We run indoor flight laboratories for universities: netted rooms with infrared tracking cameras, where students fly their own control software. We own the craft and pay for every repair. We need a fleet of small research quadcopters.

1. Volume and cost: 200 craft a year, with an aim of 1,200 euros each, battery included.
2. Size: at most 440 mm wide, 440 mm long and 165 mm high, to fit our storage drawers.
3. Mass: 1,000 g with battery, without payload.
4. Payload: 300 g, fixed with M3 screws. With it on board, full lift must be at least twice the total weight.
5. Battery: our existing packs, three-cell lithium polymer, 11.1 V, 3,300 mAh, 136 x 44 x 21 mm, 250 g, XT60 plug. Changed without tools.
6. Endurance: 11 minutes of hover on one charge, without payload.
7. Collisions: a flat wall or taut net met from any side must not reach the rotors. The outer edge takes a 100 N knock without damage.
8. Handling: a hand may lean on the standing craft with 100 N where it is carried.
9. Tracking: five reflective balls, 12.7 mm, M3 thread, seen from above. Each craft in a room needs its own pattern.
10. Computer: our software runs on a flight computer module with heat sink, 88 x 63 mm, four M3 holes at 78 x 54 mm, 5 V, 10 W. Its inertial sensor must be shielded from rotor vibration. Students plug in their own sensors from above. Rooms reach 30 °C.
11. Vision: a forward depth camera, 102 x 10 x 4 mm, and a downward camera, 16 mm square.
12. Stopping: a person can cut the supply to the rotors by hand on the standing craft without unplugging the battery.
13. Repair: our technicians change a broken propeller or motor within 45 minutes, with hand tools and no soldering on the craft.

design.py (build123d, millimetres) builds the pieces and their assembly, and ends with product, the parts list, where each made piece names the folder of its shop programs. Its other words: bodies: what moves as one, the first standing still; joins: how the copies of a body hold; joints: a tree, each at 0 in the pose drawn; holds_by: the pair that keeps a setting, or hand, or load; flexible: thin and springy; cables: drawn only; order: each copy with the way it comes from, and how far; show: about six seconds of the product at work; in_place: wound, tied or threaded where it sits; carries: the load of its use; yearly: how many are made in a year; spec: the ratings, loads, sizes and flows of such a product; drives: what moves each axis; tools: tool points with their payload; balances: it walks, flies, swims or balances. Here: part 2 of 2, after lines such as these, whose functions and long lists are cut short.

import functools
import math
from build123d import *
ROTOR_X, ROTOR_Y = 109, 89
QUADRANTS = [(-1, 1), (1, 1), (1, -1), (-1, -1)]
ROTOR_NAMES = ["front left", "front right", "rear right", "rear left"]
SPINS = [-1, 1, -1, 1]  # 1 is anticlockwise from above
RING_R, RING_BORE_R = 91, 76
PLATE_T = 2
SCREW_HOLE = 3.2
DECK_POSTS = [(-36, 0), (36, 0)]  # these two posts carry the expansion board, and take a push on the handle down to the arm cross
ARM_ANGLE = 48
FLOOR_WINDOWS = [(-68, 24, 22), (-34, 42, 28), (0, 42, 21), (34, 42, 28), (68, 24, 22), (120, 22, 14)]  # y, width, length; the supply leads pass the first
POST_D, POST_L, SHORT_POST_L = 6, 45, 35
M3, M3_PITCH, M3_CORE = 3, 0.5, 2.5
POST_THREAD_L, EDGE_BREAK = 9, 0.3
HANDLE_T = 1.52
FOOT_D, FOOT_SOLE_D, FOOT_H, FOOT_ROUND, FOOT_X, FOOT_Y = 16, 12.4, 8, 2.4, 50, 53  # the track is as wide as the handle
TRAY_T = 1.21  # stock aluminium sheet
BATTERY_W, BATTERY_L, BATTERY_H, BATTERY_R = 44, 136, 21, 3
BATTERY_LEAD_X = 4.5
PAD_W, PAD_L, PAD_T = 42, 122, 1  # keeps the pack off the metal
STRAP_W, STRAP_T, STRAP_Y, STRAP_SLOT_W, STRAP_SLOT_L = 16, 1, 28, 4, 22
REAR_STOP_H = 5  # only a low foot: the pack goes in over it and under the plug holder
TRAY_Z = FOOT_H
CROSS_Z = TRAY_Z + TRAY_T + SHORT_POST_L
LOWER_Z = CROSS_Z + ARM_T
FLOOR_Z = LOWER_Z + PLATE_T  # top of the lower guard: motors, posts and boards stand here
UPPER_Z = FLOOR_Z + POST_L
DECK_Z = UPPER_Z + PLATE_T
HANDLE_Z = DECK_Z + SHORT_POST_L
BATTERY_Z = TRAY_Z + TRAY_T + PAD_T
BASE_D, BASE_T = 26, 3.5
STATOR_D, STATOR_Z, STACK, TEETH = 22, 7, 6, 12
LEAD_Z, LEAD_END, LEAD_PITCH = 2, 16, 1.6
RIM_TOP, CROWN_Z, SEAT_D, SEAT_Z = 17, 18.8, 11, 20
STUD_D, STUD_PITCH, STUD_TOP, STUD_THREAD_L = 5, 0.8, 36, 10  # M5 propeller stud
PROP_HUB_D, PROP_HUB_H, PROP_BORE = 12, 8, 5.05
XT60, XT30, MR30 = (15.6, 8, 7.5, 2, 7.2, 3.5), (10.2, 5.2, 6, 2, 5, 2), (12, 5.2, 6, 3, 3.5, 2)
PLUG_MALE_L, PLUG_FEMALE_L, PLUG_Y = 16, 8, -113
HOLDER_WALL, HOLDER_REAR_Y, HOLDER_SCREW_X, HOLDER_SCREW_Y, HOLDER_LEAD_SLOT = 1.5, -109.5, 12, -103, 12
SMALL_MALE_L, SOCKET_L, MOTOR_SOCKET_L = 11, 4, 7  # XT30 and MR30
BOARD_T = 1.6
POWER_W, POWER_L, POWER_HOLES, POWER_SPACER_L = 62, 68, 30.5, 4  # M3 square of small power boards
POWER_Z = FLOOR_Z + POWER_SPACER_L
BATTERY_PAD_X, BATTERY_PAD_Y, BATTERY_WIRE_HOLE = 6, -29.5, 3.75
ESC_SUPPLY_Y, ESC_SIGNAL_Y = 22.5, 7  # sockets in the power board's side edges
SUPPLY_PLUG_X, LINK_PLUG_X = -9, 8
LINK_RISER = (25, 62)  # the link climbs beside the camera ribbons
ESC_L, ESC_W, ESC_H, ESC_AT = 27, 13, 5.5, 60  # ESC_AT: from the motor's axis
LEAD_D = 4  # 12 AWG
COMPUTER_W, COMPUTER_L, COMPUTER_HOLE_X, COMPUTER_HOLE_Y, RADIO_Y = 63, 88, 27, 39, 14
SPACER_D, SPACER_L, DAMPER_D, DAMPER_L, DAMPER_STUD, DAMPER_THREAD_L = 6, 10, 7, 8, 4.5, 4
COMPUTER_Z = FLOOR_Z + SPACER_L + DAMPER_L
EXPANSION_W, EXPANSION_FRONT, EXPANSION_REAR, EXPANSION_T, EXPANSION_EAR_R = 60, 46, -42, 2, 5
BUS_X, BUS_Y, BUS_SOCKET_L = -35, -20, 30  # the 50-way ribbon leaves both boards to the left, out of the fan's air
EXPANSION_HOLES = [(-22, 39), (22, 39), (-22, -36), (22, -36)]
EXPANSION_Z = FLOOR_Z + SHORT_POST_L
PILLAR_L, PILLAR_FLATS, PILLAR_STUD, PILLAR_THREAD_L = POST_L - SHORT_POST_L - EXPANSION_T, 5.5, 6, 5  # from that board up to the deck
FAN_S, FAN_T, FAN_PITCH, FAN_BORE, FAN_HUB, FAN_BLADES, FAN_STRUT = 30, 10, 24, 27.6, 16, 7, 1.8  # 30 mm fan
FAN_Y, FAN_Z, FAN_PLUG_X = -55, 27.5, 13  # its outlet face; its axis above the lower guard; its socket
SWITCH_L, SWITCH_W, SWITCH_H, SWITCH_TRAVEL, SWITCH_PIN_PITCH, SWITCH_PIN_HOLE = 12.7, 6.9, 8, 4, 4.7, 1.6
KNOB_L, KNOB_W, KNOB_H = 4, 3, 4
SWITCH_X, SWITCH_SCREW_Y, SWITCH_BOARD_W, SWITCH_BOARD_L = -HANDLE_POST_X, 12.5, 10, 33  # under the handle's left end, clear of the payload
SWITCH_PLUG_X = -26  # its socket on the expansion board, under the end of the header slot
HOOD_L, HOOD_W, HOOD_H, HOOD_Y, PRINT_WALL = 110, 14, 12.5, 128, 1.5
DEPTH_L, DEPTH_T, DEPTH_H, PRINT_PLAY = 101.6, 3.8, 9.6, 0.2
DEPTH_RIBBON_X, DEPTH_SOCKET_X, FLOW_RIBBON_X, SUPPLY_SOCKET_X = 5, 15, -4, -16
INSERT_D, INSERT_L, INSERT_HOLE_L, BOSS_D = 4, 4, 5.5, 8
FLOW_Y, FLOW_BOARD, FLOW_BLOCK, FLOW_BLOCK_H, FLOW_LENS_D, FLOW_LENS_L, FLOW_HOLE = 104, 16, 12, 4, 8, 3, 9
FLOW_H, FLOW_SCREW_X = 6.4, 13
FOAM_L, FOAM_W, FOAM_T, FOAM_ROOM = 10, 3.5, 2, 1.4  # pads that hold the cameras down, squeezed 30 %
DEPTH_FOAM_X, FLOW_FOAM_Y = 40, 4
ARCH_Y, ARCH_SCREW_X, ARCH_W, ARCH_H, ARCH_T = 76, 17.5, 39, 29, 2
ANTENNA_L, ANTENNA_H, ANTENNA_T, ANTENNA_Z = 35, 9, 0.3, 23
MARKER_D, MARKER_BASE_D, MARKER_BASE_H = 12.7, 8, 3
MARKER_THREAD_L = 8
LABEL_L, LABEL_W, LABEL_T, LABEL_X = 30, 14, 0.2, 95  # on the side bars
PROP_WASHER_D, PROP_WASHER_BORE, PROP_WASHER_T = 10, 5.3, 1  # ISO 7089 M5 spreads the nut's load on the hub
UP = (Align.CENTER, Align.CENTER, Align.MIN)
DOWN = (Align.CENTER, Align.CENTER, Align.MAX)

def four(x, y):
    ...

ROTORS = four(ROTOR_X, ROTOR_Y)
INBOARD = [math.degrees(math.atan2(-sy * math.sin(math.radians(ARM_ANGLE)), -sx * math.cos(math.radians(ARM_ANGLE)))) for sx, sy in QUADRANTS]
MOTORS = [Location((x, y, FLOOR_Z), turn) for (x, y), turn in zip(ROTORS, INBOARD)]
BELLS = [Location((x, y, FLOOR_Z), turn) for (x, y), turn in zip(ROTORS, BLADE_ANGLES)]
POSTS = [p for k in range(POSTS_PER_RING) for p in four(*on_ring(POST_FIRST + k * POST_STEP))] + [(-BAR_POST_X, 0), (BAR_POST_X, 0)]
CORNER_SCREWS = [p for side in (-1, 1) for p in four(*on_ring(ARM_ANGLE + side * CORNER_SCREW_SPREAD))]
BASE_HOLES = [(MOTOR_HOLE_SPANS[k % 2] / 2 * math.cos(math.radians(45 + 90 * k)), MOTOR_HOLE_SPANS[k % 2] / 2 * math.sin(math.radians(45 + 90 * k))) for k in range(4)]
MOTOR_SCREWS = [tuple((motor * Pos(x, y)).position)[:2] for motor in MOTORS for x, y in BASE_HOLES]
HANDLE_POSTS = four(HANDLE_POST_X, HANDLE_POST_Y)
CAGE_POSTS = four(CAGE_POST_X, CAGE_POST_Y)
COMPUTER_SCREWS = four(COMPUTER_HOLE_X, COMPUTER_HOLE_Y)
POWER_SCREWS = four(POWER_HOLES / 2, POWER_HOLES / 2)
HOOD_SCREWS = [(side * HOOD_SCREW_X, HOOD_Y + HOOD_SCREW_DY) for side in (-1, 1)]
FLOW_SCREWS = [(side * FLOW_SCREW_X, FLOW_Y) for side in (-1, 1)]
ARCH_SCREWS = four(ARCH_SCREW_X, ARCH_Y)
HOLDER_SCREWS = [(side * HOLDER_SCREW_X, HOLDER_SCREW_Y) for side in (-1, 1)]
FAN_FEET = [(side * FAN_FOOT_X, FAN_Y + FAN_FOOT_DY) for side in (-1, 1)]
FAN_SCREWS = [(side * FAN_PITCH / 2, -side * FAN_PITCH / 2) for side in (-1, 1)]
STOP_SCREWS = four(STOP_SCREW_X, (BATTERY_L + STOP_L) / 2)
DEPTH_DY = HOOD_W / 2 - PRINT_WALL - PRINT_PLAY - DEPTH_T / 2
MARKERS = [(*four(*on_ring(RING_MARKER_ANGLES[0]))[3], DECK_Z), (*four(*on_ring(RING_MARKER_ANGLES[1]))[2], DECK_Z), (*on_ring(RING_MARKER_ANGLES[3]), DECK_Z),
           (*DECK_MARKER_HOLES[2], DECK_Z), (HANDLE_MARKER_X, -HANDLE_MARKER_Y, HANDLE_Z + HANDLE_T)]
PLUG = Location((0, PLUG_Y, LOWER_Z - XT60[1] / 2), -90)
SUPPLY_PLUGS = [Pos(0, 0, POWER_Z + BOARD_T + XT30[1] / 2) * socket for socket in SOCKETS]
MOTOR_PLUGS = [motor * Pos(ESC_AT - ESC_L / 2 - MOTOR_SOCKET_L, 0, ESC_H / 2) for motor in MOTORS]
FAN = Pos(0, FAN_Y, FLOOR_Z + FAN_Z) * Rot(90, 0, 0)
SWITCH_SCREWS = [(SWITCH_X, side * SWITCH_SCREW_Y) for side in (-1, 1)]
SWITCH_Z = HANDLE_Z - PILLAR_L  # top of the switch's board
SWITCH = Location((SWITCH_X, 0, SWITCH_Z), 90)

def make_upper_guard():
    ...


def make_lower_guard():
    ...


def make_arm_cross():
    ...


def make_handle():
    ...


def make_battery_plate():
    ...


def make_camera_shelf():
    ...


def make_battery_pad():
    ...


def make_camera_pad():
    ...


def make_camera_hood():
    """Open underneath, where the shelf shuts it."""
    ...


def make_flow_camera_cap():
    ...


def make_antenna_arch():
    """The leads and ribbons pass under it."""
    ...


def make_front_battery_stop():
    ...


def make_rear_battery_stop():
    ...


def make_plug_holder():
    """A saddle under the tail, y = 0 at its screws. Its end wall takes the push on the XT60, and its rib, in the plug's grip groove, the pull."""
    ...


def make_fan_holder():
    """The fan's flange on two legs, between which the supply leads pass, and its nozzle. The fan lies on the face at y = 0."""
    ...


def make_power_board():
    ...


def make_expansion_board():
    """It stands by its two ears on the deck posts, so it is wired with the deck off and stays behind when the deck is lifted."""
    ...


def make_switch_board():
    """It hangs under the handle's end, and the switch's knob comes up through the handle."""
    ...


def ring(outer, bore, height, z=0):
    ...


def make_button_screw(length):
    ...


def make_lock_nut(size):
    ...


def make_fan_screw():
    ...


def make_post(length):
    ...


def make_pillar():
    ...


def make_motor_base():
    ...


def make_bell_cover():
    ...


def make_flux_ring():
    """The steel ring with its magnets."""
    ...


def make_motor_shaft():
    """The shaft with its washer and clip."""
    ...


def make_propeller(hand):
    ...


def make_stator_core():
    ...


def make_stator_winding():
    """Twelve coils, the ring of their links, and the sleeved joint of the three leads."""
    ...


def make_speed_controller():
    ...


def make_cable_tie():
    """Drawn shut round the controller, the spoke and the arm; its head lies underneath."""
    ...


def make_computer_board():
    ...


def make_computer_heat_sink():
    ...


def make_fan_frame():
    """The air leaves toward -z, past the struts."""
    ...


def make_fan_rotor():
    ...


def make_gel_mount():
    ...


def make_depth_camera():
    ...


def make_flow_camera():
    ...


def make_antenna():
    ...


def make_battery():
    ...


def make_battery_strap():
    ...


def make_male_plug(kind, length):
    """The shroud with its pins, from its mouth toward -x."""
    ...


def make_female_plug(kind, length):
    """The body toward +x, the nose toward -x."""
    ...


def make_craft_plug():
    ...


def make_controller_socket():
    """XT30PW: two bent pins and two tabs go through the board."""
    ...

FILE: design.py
def make_switch_body():
    with BuildPart() as body:
        Box(SWITCH_L, SWITCH_W, SWITCH_H, align=UP)
        with Locations((0, 0, SWITCH_H)):
            Box(KNOB_L + SWITCH_TRAVEL + 0.2, KNOB_W + 0.2, 1, align=DOWN, mode=Mode.SUBTRACT)
        with GridLocations(SWITCH_PIN_PITCH, 0, 3, 1):
            Box(1.2, 0.4, 3.2, align=DOWN)
    return body.part


def make_switch_knob():
    with BuildPart() as knob:
        with Locations((-SWITCH_TRAVEL / 2, 0, SWITCH_H - 0.95)):
            Box(KNOB_L, KNOB_W, KNOB_H + 0.95, align=UP)
    return knob.part


def make_marker():
    with BuildPart() as marker:
        with Locations((0, 0, MARKER_BASE_H + MARKER_D / 2 - 0.7)):
            Sphere(MARKER_D / 2)
        Box(MARKER_D, MARKER_D, MARKER_BASE_H, align=UP, mode=Mode.SUBTRACT)
        with Locations((0, 0, MARKER_BASE_H)):
            Cylinder(M3 / 2, MARKER_THREAD_L, align=UP, mode=Mode.SUBTRACT)
    return marker.part


def make_warning_label():
    with BuildPart() as label:
        Box(LABEL_L, LABEL_W, LABEL_T, align=UP)
    return label.part


def make_foot():
    with BuildPart() as foot:
        Cone(FOOT_SOLE_D / 2, FOOT_D / 2, FOOT_H, align=DOWN)
        fillet(foot.edges().group_by(Axis.Z)[0], FOOT_ROUND)
    return foot.part


def above(points, z):
    return [Location((x, y, z)) for x, y in points]


def below(points, z):
    return [Location((x, y, z), (180, 0, 0)) for x, y in points]


if __name__ == "__main__":
    screw_5, screw_6, screw_8, screw_10, screw_12 = [make_button_screw(length) for length in (5, 6, 8, 10, 12)]
    nut, prop_nut, fan_screw = make_lock_nut(M3), make_lock_nut(STUD_D), make_fan_screw()
    guard_post, short_post, pillar = make_post(POST_L), make_post(SHORT_POST_L), make_pillar()
    base, cover, flux_ring, shaft = make_motor_base(), make_bell_cover(), make_flux_ring(), make_motor_shaft()
    core, winding = make_stator_core(), make_stator_winding()
    prop_cw, prop_ccw, prop_washer = make_propeller(-1), make_propeller(1), ring(PROP_WASHER_D, PROP_WASHER_BORE, PROP_WASHER_T)
    motor_plug, motor_socket = make_male_plug(MR30, SMALL_MALE_L), make_female_plug(MR30, MOTOR_SOCKET_L)
    controller_plug, controller_socket = make_male_plug(XT30, SMALL_MALE_L), make_controller_socket()
    esc, tie, arch, antenna, strap = make_speed_controller(), make_cable_tie(), make_antenna_arch(), make_antenna(), make_battery_strap()
    insert, spacer, mount = ring(INSERT_D, M3, INSERT_L, -INSERT_L), ring(SPACER_D, M3, SPACER_L), make_gel_mount()
    power_spacer = ring(SPACER_D, SCREW_HOLE, POWER_SPACER_L)
    marker, marker_base = make_marker(), ring(MARKER_BASE_D, SCREW_HOLE, MARKER_BASE_H)
    foot, camera_pad, label = make_foot(), make_camera_pad(), make_warning_label()
    arches = [Location((0, ARCH_Y, FLOOR_Z)), Location((0, -ARCH_Y, FLOOR_Z), 180)]
    camera_pads = below([(side * DEPTH_FOAM_X, HOOD_Y + DEPTH_DY) for side in (-1, 1)], FLOOR_Z + PLATE_T + DEPTH_H + FOAM_ROOM)
    camera_pads += below([(0, FLOW_Y + side * FLOW_FOAM_Y) for side in (-1, 1)], FLOOR_Z + FLOW_H + FOAM_ROOM)
    inserts = below(HOOD_SCREWS, FLOOR_Z + PLATE_T) + below(FLOW_SCREWS + ARCH_SCREWS + FAN_FEET, FLOOR_Z) + above(HOLDER_SCREWS, LOWER_Z) + below(STOP_SCREWS, TRAY_Z + TRAY_T)

    assembly = Compound(children=[
        Location((0, 0, LOWER_Z)) * make_lower_guard(),  # Lower guard-1
        Location((0, 0, UPPER_Z)) * make_upper_guard(),  # Upper guard-1
        Location((0, 0, CROSS_Z)) * make_arm_cross(),  # Arm cross-1
        Location((0, 0, HANDLE_Z)) * make_handle(),  # Handle-1
        Location((0, 0, TRAY_Z)) * make_battery_plate(),  # Battery plate-1
        *[place * guard_post for place in above(POSTS, FLOOR_Z)],  # Guard post
        *[place * short_post for place in above(CAGE_POSTS, TRAY_Z + TRAY_T) + above(HANDLE_POSTS, DECK_Z)],  # Short post
        *[place * short_post for place in above(DECK_POSTS, FLOOR_Z)],  # Deck post
        *[place * screw_10 for place in below(DECK_POSTS, CROSS_Z)],  # Deck post screw
        *[place * screw_6 for place in below(POSTS, LOWER_Z) + above(POSTS + DECK_POSTS, DECK_Z)],  # Post screw
        *[place * screw_6 for place in below(HANDLE_POSTS, UPPER_Z) + above(HANDLE_POSTS, HANDLE_Z + HANDLE_T)],  # Handle screw
        *[place * screw_10 for place in above(CORNER_SCREWS, FLOOR_Z)],  # Corner screw
        *[place * nut for place in below(CORNER_SCREWS, CROSS_Z)],  # Corner nut
        *[place * screw_10 for place in above(CAGE_POSTS, FLOOR_Z)],  # Cage screw
        *[place * screw_6 for place in below(CAGE_POSTS, TRAY_Z)],  # Battery plate screw
        *[place * foot for place in above(four(FOOT_X, FOOT_Y), TRAY_Z)],  # Foot

        *[motor * base for motor in MOTORS],  # Motor base
        *[motor * core for motor in MOTORS],  # Stator core
        *[motor * winding for motor in MOTORS],  # Stator winding
        *[place * screw_8 for place in below(MOTOR_SCREWS, CROSS_Z)],  # Motor screw
        *[bell * cover for bell in BELLS[:2]],  # Front bell cover
        *[bell * cover for bell in BELLS[2:]],  # Rear bell cover
        *[bell * flux_ring for bell in BELLS[:2]],  # Front flux ring
        *[bell * flux_ring for bell in BELLS[2:]],  # Rear flux ring
        *[bell * shaft for bell in BELLS],  # Motor shaft
        *[bell * Pos(0, 0, SEAT_Z) * prop_cw for bell in BELLS[0::2]],  # Propeller CW
        *[bell * Pos(0, 0, SEAT_Z) * prop_ccw for bell in BELLS[1::2]],  # Propeller CCW
        *[bell * Pos(0, 0, SEAT_Z + PROP_HUB_H) * prop_washer for bell in BELLS],  # Propeller washer
        *[bell * Pos(0, 0, SEAT_Z + PROP_HUB_H + PROP_WASHER_T) * prop_nut for bell in BELLS],  # Propeller nut
        *[motor * Pos(ESC_AT, 0) * esc for motor in MOTORS],  # Speed controller
        *[motor * Pos(ESC_AT, 0) * tie for motor in MOTORS],  # Cable tie
        *[place * motor_plug for place in MOTOR_PLUGS],  # Motor plug
        *[place * motor_socket for place in MOTOR_PLUGS],  # Motor socket
        *[place * controller_plug for place in SUPPLY_PLUGS],  # Controller plug
        *[place * controller_socket for place in SUPPLY_PLUGS],  # Controller socket

        Location((0, 0, POWER_Z)) * make_power_board(),  # Power board-1
        *[place * power_spacer for place in above(POWER_SCREWS, FLOOR_Z)],  # Power board spacer
        *[place * screw_12 for place in below(POWER_SCREWS, LOWER_Z)],  # Power board screw
        *[place * nut for place in above(POWER_SCREWS, POWER_Z + BOARD_T)],  # Power board nut
        *[place * spacer for place in above(COMPUTER_SCREWS, FLOOR_Z)],  # Computer spacer
        *[place * screw_10 for place in below(COMPUTER_SCREWS, CROSS_Z)],  # Spacer screw
        *[place * mount for place in above(COMPUTER_SCREWS, FLOOR_Z + SPACER_L)],  # Computer mount
        Location((0, 0, COMPUTER_Z)) * make_computer_board(),  # Computer board-1
        Location((0, 0, COMPUTER_Z + BOARD_T + 2)) * make_computer_heat_sink(),  # Computer heat sink-1
        *[place * screw_5 for place in above(COMPUTER_SCREWS, COMPUTER_Z + BOARD_T)],  # Computer screw
        Location((0, FAN_Y, FLOOR_Z)) * make_fan_holder(),  # Fan holder-1
        *[place * screw_10 for place in below(FAN_FEET, CROSS_Z)],  # Fan holder screw
        FAN * make_fan_frame(),  # Fan frame-1
        FAN * make_fan_rotor(),  # Fan rotor-1
        *[FAN * Pos(x, y, FAN_T) * fan_screw for x, y in FAN_SCREWS],  # Fan screw
        Location((0, 0, EXPANSION_Z)) * make_expansion_board(),  # Expansion board-1
        *[place * pillar for place in above(EXPANSION_HOLES + DECK_POSTS, EXPANSION_Z + EXPANSION_T) + above(SWITCH_SCREWS, SWITCH_Z)],  # Expansion board spacer
        *[place * screw_6 for place in above(EXPANSION_HOLES, DECK_Z) + above(SWITCH_SCREWS, HANDLE_Z + HANDLE_T)],  # Expansion board screw
        *[place * nut for place in below(EXPANSION_HOLES, EXPANSION_Z) + below(SWITCH_SCREWS, SWITCH_Z - EXPANSION_T)],  # Expansion board nut
        Location((SWITCH_X, 0, SWITCH_Z - EXPANSION_T)) * make_switch_board(),  # Switch board-1
        SWITCH * make_switch_body(),  # Disable switch body-1
        SWITCH * make_switch_knob(),  # Disable switch knob-1

        Location((0, HOOD_Y, FLOOR_Z)) * make_camera_shelf(),  # Camera shelf-1
        Location((0, HOOD_Y, FLOOR_Z + PLATE_T)) * make_camera_hood(),  # Camera hood-1
        Location((0, HOOD_Y + DEPTH_DY, FLOOR_Z + PLATE_T)) * make_depth_camera(),  # Depth camera-1
        Location((0, FLOW_Y, FLOOR_Z)) * make_flow_camera(),  # Flow camera-1
        Location((0, FLOW_Y, FLOOR_Z)) * make_flow_camera_cap(),  # Flow camera cap-1
        *[place * camera_pad for place in camera_pads],  # Camera pad
        *[place * arch for place in arches],  # Antenna arch
        *[place * Pos(0, -ARCH_T / 2, ANTENNA_Z) * antenna for place in arches],  # Antenna
        *[place * insert for place in inserts],  # Insert
        *[place * screw_8 for place in below(HOOD_SCREWS, LOWER_Z)],  # Hood screw
        *[place * screw_6 for place in below(FLOW_SCREWS + ARCH_SCREWS, LOWER_Z)],  # Bracket screw
        *[Location(at) * marker for at in MARKERS],  # Marker
        *[Location(at) * marker_base for at in MARKERS],  # Marker base
        *[place * label for place in above([(-LABEL_X, 0), (LABEL_X, 0)], DECK_Z)],  # Warning label
        *[Location((x, y, HANDLE_Z if z > HANDLE_Z else UPPER_Z), (180, 0, 0)) * screw_12 for x, y, z in MARKERS],  # Marker screw

        Location((0, 0, TRAY_Z + TRAY_T)) * make_battery_pad(),  # Battery pad-1
        Location((0, 0, BATTERY_Z)) * make_battery(),  # Battery-1
        *[Location((0, side * STRAP_Y, TRAY_Z)) * strap for side in (-1, 1)],  # Battery strap
        Location((0, BATTERY_L / 2, TRAY_Z + TRAY_T)) * make_front_battery_stop(),  # Front battery stop-1
        Location((0, -BATTERY_L / 2, TRAY_Z + TRAY_T), 180) * make_rear_battery_stop(),  # Rear battery stop-1
        *[place * screw_5 for place in below(STOP_SCREWS, TRAY_Z)],  # Stop screw
        Location((0, HOLDER_SCREW_Y, LOWER_Z)) * make_plug_holder(),  # Plug holder-1
        *[place * screw_6 for place in above(HOLDER_SCREWS, FLOOR_Z)],  # Plug holder screw
        PLUG * make_craft_plug(),  # Craft plug-1
        PLUG * make_female_plug(XT60, PLUG_FEMALE_L),  # Battery plug-1
    ])


def copies(name, first, last=None):
    return [f"{name}-{k}" for k in range(first, (last or first) + 1)]


def thread(d, pitch, start, end, male=False):
    return {"male": male, "d": d, "pitch": pitch, "from": list(start), "to": list(end)}


def heading(angle):
    return Vector(1, 0).rotate(Axis.Z, angle)


def cable(d, finish, *way):
    """A cable along straight runs, with a bend of 3.3 diameters' radius at each corner."""
    way = [Vector(p) for p in way]
    runs = [(b - a).normalized() for a, b in zip(way, way[1:])]
    through = [(way[0], runs[0])]
    for corner, before, after in zip(way[1:], runs, runs[1:]):
        setback = max(3.3 * d, 4) * math.tan(math.radians(before.get_angle(after)) / 2)
        through += [(corner - before * setback, before), (corner + after * setback, after)]
    through.append((way[-1], runs[-1]))
    return {"d": d, "finish": finish, "through": [["frame", [round(v, 2) for v in at], [round(v, 3) for v in to]] for at, to in through]}


def at(place, x, y=0, z=0):
    return (place * Pos(x, y, z)).position


POWER_TOP, COMPUTER_TOP, EXPANSION_TOP = POWER_Z + BOARD_T, COMPUTER_Z + BOARD_T, EXPANSION_Z + EXPANSION_T
LEAD_LOW, LEAD_LOOP, WIRE_PITCH = BATTERY_Z + BATTERY_H / 2, 27, 3.6


def rotor_cables(k):
    """Supply, signal and phase wires of one drive."""
    motor, (sx, sy) = MOTORS[k], QUADRANTS[k]
    inlet, edge, pole, level = ESC_AT + ESC_L / 2, POWER_W / 2, XT30[4] / 2, POWER_TOP + XT30[1] / 2
    wires = []
    for d, finish, x, y, across in ((2.2, "black rubber", edge + SMALL_MALE_L, ESC_SUPPLY_Y + sx * sy * pole, -(1 + sx * sy) / 2), (2.2, "red rubber", edge + SMALL_MALE_L, ESC_SUPPLY_Y - sx * sy * pole, -(1 - sx * sy) / 2),
                                    (1.4, "white plastic", edge, ESC_SIGNAL_Y, 1)):
        side = across * WIRE_PITCH * sx * sy
        end = at(motor, inlet, side, ESC_H / 2)
        turn = abs(end.X) - (abs(end.Y) - y) / math.tan(math.radians(ARM_ANGLE))
        wires.append(cable(d, finish, (sx * x, sy * y, level), (sx * turn, sy * y, level), at(motor, inlet + 3, side, ESC_H / 2), end))
    for phase in (-1, 0, 1):
        wires.append(cable(LEAD_PITCH, "black rubber", at(MOTOR_PLUGS[k], -SMALL_MALE_L, phase * MR30[4]), at(MOTOR_PLUGS[k], -SMALL_MALE_L - 2, phase * MR30[4]),
                           at(motor, LEAD_END + 2, phase * LEAD_PITCH, LEAD_Z), at(motor, LEAD_END, phase * LEAD_PITCH, LEAD_Z)))
    return wires


def battery_cables(side, finish):
    """One pole: from the battery round to the plug, all under the lower guard, and from the plug up through the floor to the power board."""
    pin, loop, window = side * XT60[4] / 2, PLUG_FEMALE_L + 14, FLOOR_WINDOWS[0][0]
    return [cable(LEAD_D, finish, (side * BATTERY_LEAD_X, -BATTERY_L / 2, LEAD_LOW), (side * BATTERY_LEAD_X, -BATTERY_L / 2 - 15, LEAD_LOW), at(PLUG, -5, pin, -LEAD_LOOP),
                  at(PLUG, loop, pin, -LEAD_LOOP), at(PLUG, loop, pin), at(PLUG, PLUG_FEMALE_L, pin)),
            cable(LEAD_D, finish, at(PLUG, -PLUG_MALE_L, pin), (pin, window - 11, LOWER_Z - XT60[1] / 2), (pin, window + 7, FLOOR_Z + 5),
                  (side * BATTERY_PAD_X, BATTERY_PAD_Y - 9, POWER_TOP + 5), (side * BATTERY_PAD_X, BATTERY_PAD_Y, POWER_TOP))]


def fan_cables(side, finish):
    """One pole: out of the fan's side, and up to its socket on the expansion board."""
    apart, level = side * 0.6, EXPANSION_TOP + 2.2
    riser = FAN_S / 2 + 6 + apart
    return [cable(1, finish, at(FAN, FAN_S / 2, -apart, 2), at(FAN, riser, -apart, 2), (riser, FAN_Y - 2, level), (FAN_PLUG_X + apart, EXPANSION_REAR - 4, level), (FAN_PLUG_X + apart, EXPANSION_REAR, level))]


def rotor_parts(k):
    """Names of the cover, flux ring and propeller of rotor k."""
    end, n = "Front" if k < 2 else "Rear", k % 2 + 1
    return f"{end} bell cover-{n}", f"{end} flux ring-{n}", f"Propeller {'CCW' if SPINS[k] > 0 else 'CW'}-{k // 2 + 1}"


def motor_parts(k):
    return [*rotor_parts(k)[:2], *[f"{piece}-{k + 1}" for piece in ("Motor shaft", "Motor base", "Stator core", "Stator winding")]]


def put(names, way, travel):
    return {"put": [names] if isinstance(names, str) else names, "from": list(way), "travel": travel}


TOP, UNDER = (0, 0, 1), (0, 0, -1)


def rotor_joins(k):
    n = k + 1
    return [[f"Motor socket-{n}", f"Speed controller-{n}", "solder"], [f"Controller socket-{n}", "Power board-1", "solder"],
            [f"Cable tie-{n}", f"Speed controller-{n}", "tie"], [f"Cable tie-{n}", "Arm cross-1", "tie"]]


def post(length, finish, grams):
    return {"bought": f"aluminium round standoff M3 x {length}, outside {POST_D}, tapped at both ends, with spanner flats", "material": "aluminium", "finish": finish, "grams": grams,
            "threads": [thread(M3, M3_PITCH, (0, 0, 0), (0, 0, POST_THREAD_L)), thread(M3, M3_PITCH, (0, 0, length), (0, 0, length - POST_THREAD_L))]}


def spin(turns, seconds, trim=(0, 0, 0, 0)):
    """All four rotors run on to so many turns; trim: turns gained by each."""
    return {"move": {"fan": 360 * turns, **{name: way * 360 * (turns + more) for name, way, more in zip(ROTOR_NAMES, SPINS, trim)}}, "seconds": seconds, "steady": True}


PHENOLIC = {"material": "phenolic laminate", "finish": "#3c4250 plastic"}
ALUMINIUM = {"material": "aluminium 7075-T6", "finish": "#3c4250 anodised aluminium"}
NYLON_PRINT = {"material": "PA12", "finish": "black plastic"}
STAINLESS = {"finish": "stainless steel"}
BELL_THREADS = [thread(STUD_D, STUD_PITCH, (0, 0, STUD_TOP), (0, 0, STUD_TOP - STUD_THREAD_L), male=True)]
MOTOR = "brushless outrunner motor 2206, 2100 KV, shaft 5, 25 A, balanced"
PROPELLER = "two-blade propeller 6 x 4.5, bore 5, polycarbonate, balanced"
COOLING_FAN = "axial fan 30 x 30 x 10, 5 V, 7 m3/h"
COMPUTER = "flight computer module with heat sink, 5 V 10 W, with Wi-Fi, inertial sensor, compass and barometer"
SLIDE_SWITCH = "slide switch SPDT, 12.7 x 6.9, 4 mm travel, lever 4"
BATTERY_PAIR, SUPPLY_PAIR, PHASE_PAIR = "XT60 connector pair, 60 A", "XT30PW connector pair, 15 A, 30 A peak", "MR30 three-pole connector pair, 15 A, 30 A peak"
PRINTED_HOLDERS = [name for name in ("Camera hood-1", "Flow camera cap-1", "Antenna arch-1", "Antenna arch-2", "Fan holder-1", "Plug holder-1", "Front battery stop-1", "Rear battery stop-1") for _ in range(2)]

product = {
    "name": "Indoor research quadcopter with ring guards",
    "yearly": 200,
    "pieces": {
        "Lower guard": {"folder": "lower_guard", **PHENOLIC},
        "Upper guard": {"folder": "upper_guard", **PHENOLIC},
        "Arm cross": {"folder": "arm_cross", **PHENOLIC},
        "Handle": {"folder": "handle", **ALUMINIUM},
        "Battery plate": {"folder": "battery_plate", **ALUMINIUM},
        "Camera shelf": {"folder": "camera_shelf", **PHENOLIC},
        "Camera hood": {"folder": "camera_hood", **NYLON_PRINT},
        "Flow camera cap": {"folder": "flow_camera_cap", **NYLON_PRINT},
        "Antenna arch": {"folder": "antenna_arch", **NYLON_PRINT},
        "Fan holder": {"folder": "fan_holder", **NYLON_PRINT},
        "Plug holder": {"folder": "plug_holder", **NYLON_PRINT},
        "Front battery stop": {"folder": "front_battery_stop", **NYLON_PRINT},
        "Rear battery stop": {"folder": "rear_battery_stop", **NYLON_PRINT},
        "Battery pad": {"folder": "battery_pad", "material": "rubber", "finish": "black rubber"},
        "Camera pad": {"folder": "camera_pad", "material": "foam", "finish": "black rubber"},
        "Power board": {"folder": "power_board", "material": "FR4", "finish": "black plastic"},
        "Expansion board": {"folder": "expansion_board", "material": "FR4", "finish": "black plastic"},
        "Switch board": {"folder": "switch_board", "material": "FR4", "finish": "black plastic"},

        "Guard post": post(POST_L, "#a81428 anodised aluminium", 2.7),
        "Short post": post(SHORT_POST_L, "#a81428 anodised aluminium", 2.1),
        "Deck post": post(SHORT_POST_L, "black anodised aluminium", 2.1),
        "Motor base": {"bought": MOTOR, "material": "aluminium 7075", "finish": "black anodised aluminium", "grams": 4.4,
                       "threads": [thread(M3, M3_PITCH, (x, y, 0), (x, y, BASE_T)) for x, y in BASE_HOLES]},
        "Stator core": {"bought": MOTOR, "material": "electrical steel", "finish": "#5a6258 paint", "grams": 7.4},
        "Stator winding": {"bought": MOTOR, "material": "copper", "finish": "copper", "grams": 5.6},
        "Front bell cover": {"bought": MOTOR, "material": "aluminium 7075", "finish": "black anodised aluminium", "grams": 3.6, "threads": BELL_THREADS},
        "Rear bell cover": {"bought": MOTOR, "material": "aluminium 7075", "finish": "#c8202c anodised aluminium", "grams": 3.6, "threads": BELL_THREADS},
        "Front flux ring": {"bought": MOTOR, "material": "steel", "finish": "black paint", "grams": 9},
        "Rear flux ring": {"bought": MOTOR, "material": "steel", "finish": "#701018 paint", "grams": 9},
        "Motor shaft": {"bought": MOTOR, "material": "stainless steel", "finish": "stainless steel", "grams": 1.1},
        "Propeller CW": {"bought": f"{PROPELLER}, clockwise", "material": "PC", "finish": "#181c2a plastic", "grams": 3.5},
        "Propeller CCW": {"bought": f"{PROPELLER}, anticlockwise", "material": "PC", "finish": "#181c2a plastic", "grams": 3.5},
        "Propeller washer": {"bought": "ISO7089 M5", "finish": "blackened steel"},
        "Propeller nut": {"bought": "ISO7040 M5", "finish": "blackened steel"},
        "Speed controller": {"bought": "brushless speed controller 30 A, 2 to 4 cells, sleeved", "material": "FR4", "finish": "black plastic", "grams": 6},
        "Cable tie": {"bought": "cable tie 2.5 x 100, nylon, 80 N", "material": "pa66", "finish": "black plastic", "grams": 0.3, "flexible": True},
        **{name: {"bought": PHASE_PAIR, "material": "PA6", "finish": "black plastic", "grams": 1.1} for name in ("Motor plug", "Motor socket")},
        **{name: {"bought": SUPPLY_PAIR, "material": "PA6", "finish": "black plastic", "grams": 1} for name in ("Controller plug", "Controller socket")},
        "Fan frame": {"bought": COOLING_FAN, "material": "pbt, glass-filled", "finish": "black plastic", "grams": 5.2},
        "Fan rotor": {"bought": COOLING_FAN, "material": "pbt, glass-filled, on a steel ring magnet", "finish": "black plastic", "grams": 3.6},
        "Computer board": {"bought": COMPUTER, "material": "FR4", "finish": "#14201c plastic", "grams": 30},
        "Computer heat sink": {"bought": COMPUTER, "material": "aluminium", "finish": "black anodised aluminium", "grams": 28},
        "Computer spacer": {"bought": "aluminium round spacer M3 x 10, threaded, outside 6", "material": "aluminium", "finish": "black anodised aluminium", "grams": 0.6,
                            "threads": [thread(M3, M3_PITCH, (0, 0, 0), (0, 0, SPACER_L))]},
        # Four mounts of 1.5 N/mm under 58 g ring at 51 Hz, and pass a twelfth of the rotors' 183 Hz on to the inertial sensor.
        "Computer mount": {"bought": "silicone gel anti-vibration mount 7 x 8 M3, 1.5 N/mm, stud and tapped hole", "material": "steel ends bonded to an elastomer", "finish": "black rubber", "grams": 1.1,
                           "threads": [thread(M3, M3_PITCH, (0, 0, 0), (0, 0, -DAMPER_STUD), male=True), thread(M3, M3_PITCH, (0, 0, DAMPER_L), (0, 0, DAMPER_L - DAMPER_THREAD_L))]},
        "Power board spacer": {"bought": "round spacer M3 x 4, bore 3.2, outside 6, nylon", "material": "pa6", "finish": "black plastic", "grams": 0.09},
        "Expansion board spacer": {"bought": "male-female hexagon standoff M3 x 8 + 6, 5.5 across flats, aluminium", "material": "aluminium", "finish": "black anodised aluminium", "grams": 0.6,
                                   "threads": [thread(M3, M3_PITCH, (0, 0, 0), (0, 0, -PILLAR_STUD), male=True), thread(M3, M3_PITCH, (0, 0, PILLAR_L), (0, 0, PILLAR_L - PILLAR_THREAD_L))]},
        "Disable switch body": {"bought": SLIDE_SWITCH, "material": "zinc steel", "finish": "zinc steel", "grams": 1.54},
        "Disable switch knob": {"bought": SLIDE_SWITCH, "material": "pom", "finish": "red plastic", "grams": 0.3},
        "Depth camera": {"bought": "depth and colour camera module, 102 x 10 x 4, USB 3, 1.6 W", "material": "aluminium", "finish": "dark grey plastic", "grams": 8},
        "Flow camera": {"bought": "monochrome camera module 640 x 480, 120 frames/s", "material": "FR4", "finish": "black plastic", "grams": 2},
        "Antenna": {"bought": "flexible Wi-Fi antenna 35 x 9, self-adhesive", "material": "polyimide", "finish": "black plastic", "grams": 0.5},
        "Marker": {"bought": "reflective tracking marker 12.7, M3", "material": "ABS", "finish": "white plastic", "grams": 1,
                   "threads": [thread(M3, M3_PITCH, (0, 0, MARKER_BASE_H), (0, 0, MARKER_BASE_H + MARKER_THREAD_L))]},
        "Marker base": {"bought": "round spacer M3 x 3, bore 3.2, outside 8, nylon", "material": "pa6", "finish": "black plastic", "grams": 0.14},
        "Battery": {"bought": "lithium polymer battery pack 3S, 11.1 V, 3300 mAh, 35 C", "material": "lithium polymer", "finish": "#202028 plastic", "grams": 250},
        "Battery strap": {"bought": "hook-and-loop battery strap 16 x 200", "material": "fabric", "finish": "black fabric", "grams": 2.5, "flexible": True},
        "Craft plug": {"bought": BATTERY_PAIR, "material": "PA6", "finish": "#f0c840 plastic", "grams": 3.4},
        "Battery plug": {"bought": BATTERY_PAIR, "material": "PA6", "finish": "#f0c840 plastic", "grams": 3.3},
        "Foot": {"bought": "self-adhesive hard polyurethane foot 16 x 8, rated for 100 N", "material": "polyurethane", "finish": "black rubber", "grams": 1.32},
        "Warning label": {"bought": "self-adhesive label 30 x 14, printed: Rotors! Stay outside the net. Cut drives before touching.", "material": "polyester", "finish": "#f0c840 plastic", "grams": 0.1},
        "Insert": {"bought": "INSERT M3x4"},
        # Screws go into posts, spacers, motor bases, mounts and inserts at 0.35 N m with medium thread locker; all nuts have nylon inserts.
        **{name: {"bought": "ISO7380 M3x5", **STAINLESS} for name in ("Computer screw", "Stop screw")},
        **{name: {"bought": "ISO7380 M3x6", **STAINLESS} for name in ("Post screw", "Handle screw", "Battery plate screw", "Bracket screw", "Expansion board screw", "Plug holder screw")},
        **{name: {"bought": "ISO7380 M3x8", **STAINLESS} for name in ("Motor screw", "Hood screw")},

        **{name: {"bought": "ISO7380 M3x10", **STAINLESS} for name in ("Corner screw", "Cage screw", "Spacer screw", "Deck post screw", "Fan holder screw")},
        **{name: {"bought": "ISO7380 M3x12", **STAINLESS} for name in ("Power board screw", "Marker screw")},
        "Fan screw": {"bought": "TAPPING 2.9x16", "finish": "blackened steel"},
        **{name: {"bought": "ISO10511 M3", **STAINLESS} for name in ("Corner nut", "Power board nut", "Expansion board nut")},
    },
    "bodies": {
        "frame": ["Lower guard-1"],
        **{f"{name} rotor": [*rotor_parts(k), *[f"{piece}-{k + 1}" for piece in ("Motor shaft", "Propeller washer", "Propeller nut")]] for k, name in enumerate(ROTOR_NAMES)},
        "fan rotor": ["Fan rotor-1"],
        "switch knob": ["Disable switch knob-1"],
    },
    "joins": [
        *[join for k in range(4) for join in rotor_joins(k)],
        *[[f"Insert-{k + 1}", holder, "press"] for k, holder in enumerate(PRINTED_HOLDERS)],  # the inserts are knurled and set hot
        *[[f"Antenna-{n}", f"Antenna arch-{n}", "glue"] for n in (1, 2)],
        *[[f"Battery strap-{n}", held, "tie"] for n in (1, 2) for held in ("Battery-1", "Battery plate-1")],  # shut by hook and loop, and opened for each change
        *[[stuck, "Battery plate-1", "glue"] for stuck in ("Battery pad-1", *copies("Foot", 1, 4))],
        *[[f"Camera pad-{k + 1}", holder, "glue"] for k, holder in enumerate(PRINTED_HOLDERS[:4])],
        ["Disable switch body-1", "Switch board-1", "solder"],
        *[[f"Warning label-{n}", "Upper guard-1", "glue"] for n in (1, 2)],
    ],
    "joints": [
        *[{"name": name, "type": "hinge", "on": "frame", "moves": f"{name} rotor", "at": [x, y, FLOOR_Z + STATOR_Z], "axis": [0, 0, 1]} for name, (x, y) in zip(ROTOR_NAMES, ROTORS)],
        {"name": "fan", "type": "hinge", "on": "frame", "moves": "fan rotor", "at": list(at(FAN, 0, 0, FAN_T / 2)), "axis": [0, -1, 0]},
        {"name": "disable", "type": "slide", "on": "frame", "moves": "switch knob", "at": [SWITCH_X, 0, HANDLE_Z], "axis": [0, 1, 0], "range": [0, SWITCH_TRAVEL],
         "holds_by": ["Disable switch body-1", "Disable switch knob-1"]},
    ],
    # 2100 rpm a volt is 4.55 mN m an ampere. A rotor lifts 2.8 N at 11,000 rpm and 0.035 N m (hover), and 3.5 N at 0.044 N m (hover with the payload); 11 A is rated.
    # Full throttle on a charged pack settles at 18,400 rpm, 7.8 N and 21.4 A: under the motor's 25 A and the 30 A of its controller and plugs.
    "drives": [{"joint": name, "by": [f"Stator core-{k + 1}", rotor_parts(k)[1]], "rated": 0.05, "peak": 0.097, "speed": 110400, "brake": False} for k, name in enumerate(ROTOR_NAMES)],
    "tools": [{"on": "Handle-1", "at": [0, 0, HANDLE_Z + HANDLE_T], "payload_kg": 0.3}],  # bolted to the handle's M3 holes
    "carries": [{"on": ["Handle-1"], "newtons": 3}, {"on": ["Battery plate-1"], "newtons": 3}],
    "balances": True,  # it flies
    # Rails
    #   VBAT    11.1 V from the battery through the XT60 pair, 12 AWG: 18 to 32 A in hover, 87 A in a burst at full throttle (the pack gives 115 A). Pulling the plug isolates the craft.
    #           No fuse or cut-out can stop a flight: the computer reads volts and amperes, holds the lasting draw to the plug's 60 A, warns, and lands at 10.5 V.
    #   VDRIVE  VBAT behind three transistors on the power board, which only the disable switch works; 21.4 A to each speed controller.
    #   +5V     3 A from the power board's fused converter on VBAT, on a four-core lead to the computer (2 A), which feeds the cameras (0.4 A) and the expansion board.
    #   +3V3    0.2 A for the user's sockets, from a fused regulator that limits at 0.4 A. The signal buffer runs on +5V, which no user's socket reaches.
    # Loads and inputs
    #   each motor: three 20 AWG phases and an MR30 plug to its 30 A speed controller, which takes VDRIVE on two 18 AWG wires with an XT30 plug, and a signal pair with a JST GH plug.
    #   motor signals: computer, ribbon, buffer on the expansion board, eight-core link, power board.
    #   disable switch: its contact, over its latched lead and the link, is all that holds VDRIVE on; opened or broken, it also shuts that buffer. The computer only reads it, through 100k.
    #   fan: 5 V, 0.14 A, from a fused socket on the expansion board. Half its free flow, along the sink's channels, holds the computer's 10 W to a rise of about 35 K.
    #   battery voltage and current: divider and shunt on the power board, link, ribbon, computer. Depth and flow cameras: a ribbon each to the computer. Antennas: a coaxial lead each.
    #   The inertial sensor, compass and barometer are on the computer. The rotors have no brakes or encoders. Only the disable switch's lead goes above the upper deck.
    # Ribbons are 10 to 26 wide, the small leads end in keyed plugs and the pack has a balance lead for its charger; none of this is drawn
    "cables": [
        *battery_cables(1, "red rubber"), *battery_cables(-1, "black rubber"),
        *[wire for k in range(4) for wire in rotor_cables(k)],
        cable(2, "red plastic", (SUPPLY_PLUG_X, POWER_L / 2, POWER_TOP + 2.4), (SUPPLY_SOCKET_X, COMPUTER_L / 2 + 12, POWER_TOP + 2.4),
              (SUPPLY_SOCKET_X, COMPUTER_L / 2 + 12, COMPUTER_TOP + 2.5), (SUPPLY_SOCKET_X, COMPUTER_L / 2, COMPUTER_TOP + 2.5)),
        cable(2.4, "black plastic", (LINK_PLUG_X, POWER_L / 2, POWER_TOP + 2.2), (LINK_PLUG_X, POWER_L / 2 + 6, POWER_TOP + 2.2), (*LINK_RISER, POWER_TOP + 2.2),
              (*LINK_RISER, EXPANSION_TOP + 2.2), (LINK_PLUG_X, LINK_RISER[1], EXPANSION_TOP + 2.2), (LINK_PLUG_X, EXPANSION_FRONT, EXPANSION_TOP + 2.2)),
        cable(0.4, "white plastic", (-COMPUTER_W / 2, BUS_Y, COMPUTER_TOP + 1), (BUS_X - 8, BUS_Y, COMPUTER_TOP + 1), (BUS_X - 8, BUS_Y, EXPANSION_TOP + 1), (BUS_X, BUS_Y, EXPANSION_TOP + 1)),
        *fan_cables(-1, "red plastic"), *fan_cables(1, "black plastic"),
        cable(1.4, "black plastic", (SWITCH_X + 2.5, 0, SWITCH_Z - EXPANSION_T), (SWITCH_X + 2.5, 0, HANDLE_Z - 21), (SWITCH_PLUG_X, 0, HANDLE_Z - 21), (SWITCH_PLUG_X, 0, EXPANSION_TOP)),
        cable(0.4, "#d08a30 plastic", (DEPTH_RIBBON_X, HOOD_Y + DEPTH_DY - DEPTH_T / 2, FLOOR_Z + 8), (DEPTH_RIBBON_X, HOOD_Y - 9, FLOOR_Z + 8), (DEPTH_RIBBON_X, FLOW_Y + 8, FLOOR_Z + 12),
              (DEPTH_RIBBON_X, ARCH_Y - 4, FLOOR_Z + 12), (DEPTH_SOCKET_X, COMPUTER_L / 2 + 8, COMPUTER_TOP + 1), (DEPTH_SOCKET_X, COMPUTER_L / 2, COMPUTER_TOP + 1)),
        cable(0.4, "#d08a30 plastic", (0, FLOW_Y - FLOW_BOARD / 2 + 1, FLOOR_Z + FLOW_H - 0.8), (0, ARCH_Y - 6, FLOOR_Z + FLOW_H - 0.8), (FLOW_RIBBON_X, COMPUTER_L / 2 + 8, COMPUTER_TOP + 1),
              (FLOW_RIBBON_X, COMPUTER_L / 2, COMPUTER_TOP + 1)),
        *[cable(1.1, "black plastic", (-16, side * (ARCH_Y - ARCH_T / 2 - ANTENNA_T), FLOOR_Z + ANTENNA_Z), (-16, side * (ARCH_Y - 5), FLOOR_Z + ANTENNA_Z + 1), (-23, side * (ARCH_Y - 14), FLOOR_Z + ANTENNA_Z + 3),
                (-23, RADIO_Y + side * 19, FLOOR_Z + ANTENNA_Z + 2), (-23, RADIO_Y + side * 14, COMPUTER_TOP + 1.2), (-23, RADIO_Y + side * 11, COMPUTER_TOP + 1.2)) for side in (-1, 1)],
    ],
    "order": [
        *[{"group": f"{name} controller", "steps": [{"put": [f"Speed controller-{k + 1}"]}, put(f"Motor socket-{k + 1}", heading(INBOARD[k] + 180), 10)]} for k, name in enumerate(ROTOR_NAMES)],
        # The sockets and the craft plug's two leads are soldered and trimmed on the bench, with both faces of the board free; nothing is soldered on the craft.
        {"group": "power board", "steps": [{"put": ["Power board-1"]}, put(copies("Controller socket", 1, 4), TOP, 10)]},
        {"group": "fan", "steps": [{"put": ["Fan holder-1"]}, put(copies("Insert", 9, 10), UNDER, 10), put(["Fan frame-1", "Fan rotor-1"], (0, -1, 0), 15), put(copies("Fan screw", 1, 2), (0, -1, 0), 20)]},
        {"group": "plug holder", "steps": [{"put": ["Plug holder-1"]}, put(copies("Insert", 11, 12), TOP, 10)]},
        {"group": "front stop", "steps": [{"put": ["Front battery stop-1"]}, put(copies("Insert", 13, 14), UNDER, 10)]},
        {"group": "rear stop", "steps": [{"put": ["Rear battery stop-1"]}, put(copies("Insert", 15, 16), UNDER, 10)]},
        {"group": "depth camera", "steps": [{"put": ["Camera hood-1"]}, put(copies("Insert", 1, 2), UNDER, 10), put(copies("Camera pad", 1, 2), UNDER, 15), put("Depth camera-1", UNDER, 15)]},
        {"group": "flow camera cap", "steps": [{"put": ["Flow camera cap-1"]}, put(copies("Insert", 3, 4), UNDER, 10), put(copies("Camera pad", 3, 4), UNDER, 15)]},
        {"group": "front antenna", "steps": [{"put": ["Antenna arch-1"]}, put(copies("Insert", 5, 6), UNDER, 10), put("Antenna-1", (0, -1, 0), 10)]},
        {"group": "rear antenna", "steps": [{"put": ["Antenna arch-2"]}, put(copies("Insert", 7, 8), UNDER, 10), put("Antenna-2", (0, 1, 0), 10)]},
        {"group": "expansion board", "steps": [{"put": ["Expansion board-1"]},
                                               put(copies("Expansion board spacer", 1, 4), TOP, 10), put(copies("Expansion board nut", 1, 4), UNDER, 10)]},
        {"group": "upper deck", "steps": [
            {"put": ["Upper guard-1"]}, put(copies("Short post", 5, 8), TOP, 10), put(copies("Handle screw", 1, 4), UNDER, 15),
            put(copies("Marker screw", 1, 4), UNDER, 15), put(copies("Marker base", 1, 4), TOP, 10), put(copies("Marker", 1, 4), TOP, 10), put(copies("Warning label", 1, 2), TOP, 10)]},
        {"group": "stop switch", "steps": [{"put": ["Switch board-1"]}, put(["Disable switch body-1", "Disable switch knob-1"], TOP, 15),
                                           put(copies("Expansion board spacer", 7, 8), TOP, 10), put(copies("Expansion board nut", 5, 6), UNDER, 10)]},
        {"group": "handle", "steps": [{"put": ["Handle-1"]}, put("@stop switch", UNDER, 15), put(copies("Expansion board screw", 5, 6), TOP, 15), put("Marker screw-5", UNDER, 15), put("Marker base-5", TOP, 10), put("Marker-5", TOP, 10)]},
        {"group": "battery plate", "steps": [{"put": ["Battery plate-1"]}, put("Battery pad-1", TOP, 10), put(copies("Foot", 1, 4), UNDER, 10),
                                             put("@front stop", TOP, 10), put("@rear stop", TOP, 10), put(copies("Stop screw", 1, 4), UNDER, 10)]},

        {"put": ["Arm cross-1"]}, put("Lower guard-1", TOP, 10), put(copies("Corner screw", 1, 8), TOP, 15), put(copies("Corner nut", 1, 8), UNDER, 10),
        *[put(motor_parts(k), TOP, 15) for k in range(4)], put(copies("Motor screw", 1, 16), UNDER, 15),
        put(copies("Power board screw", 1, 4), UNDER, 20), put(copies("Power board spacer", 1, 4), TOP, 15), put("@power board", TOP, 20), put(copies("Power board nut", 1, 4), TOP, 10),
        # The craft plug, on its leads, goes down through the rear floor window and is drawn up against the tail.
        put("Craft plug-1", UNDER, 15), put("@plug holder", UNDER, 15), put(copies("Plug holder screw", 1, 2), TOP, 15),
        # The leads are short, so each controller is plugged in while it can still slide and swing on its spoke, and is tied last.
        *[put(f"@{name} controller", TOP, 15) for name in ROTOR_NAMES],
        *[put(f"Motor plug-{k + 1}", heading(INBOARD[k] + 180), 7) for k in range(4)], *[put(f"Controller plug-{k + 1}", (sx, 0, 0), 10) for k, (sx, _) in enumerate(QUADRANTS)],
        {"put": copies("Cable tie", 1, 4), "in_place": "tied"},
        put(copies("Computer spacer", 1, 4), TOP, 15), put(copies("Spacer screw", 1, 4), UNDER, 15), put(copies("Computer mount", 1, 4), TOP, 15),
        put(copies("Short post", 1, 4), UNDER, 15), put(copies("Cage screw", 1, 4), TOP, 20),
        put("Camera shelf-1", TOP, 15), put("@depth camera", TOP, 20), put(copies("Hood screw", 1, 2), UNDER, 15),
        put("Flow camera-1", TOP, 20), put("@flow camera cap", TOP, 20), put("@front antenna", TOP, 20), put("@rear antenna", TOP, 20), put(copies("Bracket screw", 1, 6), UNDER, 15),
        put("@fan", TOP, 45), put(copies("Fan holder screw", 1, 2), UNDER, 15),
        put(["Computer board-1", "Computer heat sink-1"], TOP, 25), put(copies("Computer screw", 1, 4), TOP, 15),
        # The ribbon, the link and the fan's lead are plugged in from above as soon as the expansion board is on.
        put(copies("Deck post", 1, 2), TOP, 50), put(copies("Deck post screw", 1, 2), UNDER, 15), put("@expansion board", TOP, 20), put(copies("Expansion board spacer", 5, 6), TOP, 15),
        put(copies("Guard post", 1, len(POSTS)), TOP, 50), put(copies("Post screw", 1, len(POSTS)), UNDER, 15),
        put("@battery plate", UNDER, 15), put(copies("Battery plate screw", 1, 4), UNDER, 15),
        put([rotor_parts(k)[2] for k in range(4)], TOP, 35), put(copies("Propeller washer", 1, 4), TOP, 15), put(copies("Propeller nut", 1, 4), TOP, 15),
        put("@upper deck", TOP, 25), put(copies("Post screw", len(POSTS) + 1, 2 * len(POSTS) + len(DECK_POSTS)), TOP, 15), put(copies("Expansion board screw", 1, 4), TOP, 15),
        put("@handle", TOP, 15), put(copies("Handle screw", 5, 8), TOP, 15),
        {"put": ["Battery-1"], "path": [[0, 0, REAR_STOP_H - PAD_T + PRINT_PLAY], [0, -260, 0]]}, {"put": copies("Battery strap", 1, 2), "in_place": "tied"}, put("Battery plug-1", (0, -1, 0), 12),
    ],
    "show": [{"move": {"disable": SWITCH_TRAVEL}, "seconds": 0.3}, {"move": {"disable": 0}, "seconds": 0.3}, spin(0.75, 1), spin(3.5, 1.4),
             spin(6, 1, (0.5, -0.5, -0.5, 0.5)), spin(8.5, 1, (0, -1, 0, 1)), spin(11, 1, (1, -2, 1, 0))],
    "spec": {"size": [400, 360, 148], "grams": 1000, "volts": 11.1, "watts": 200, "run_hours": 0.18,
             "loads": [*[{"on": f"Motor base-{k + 1}", "newtons": 7.8, "way": [0, 0, 1], "at": [x, y, FLOOR_Z]} for k, (x, y) in enumerate(ROTORS)],  # full thrust
                       {"on": "Handle-1", "newtons": 100, "way": [0, 0, -1], "at": [0, 0, HANDLE_Z + HANDLE_T]},  # a hand leans on it
                       {"on": "Upper guard-1", "newtons": 100, "way": [-1, 0, 0], "at": [ROTOR_X + RING_R, ROTOR_Y, UPPER_Z]}]},  # a knock against a wall
}
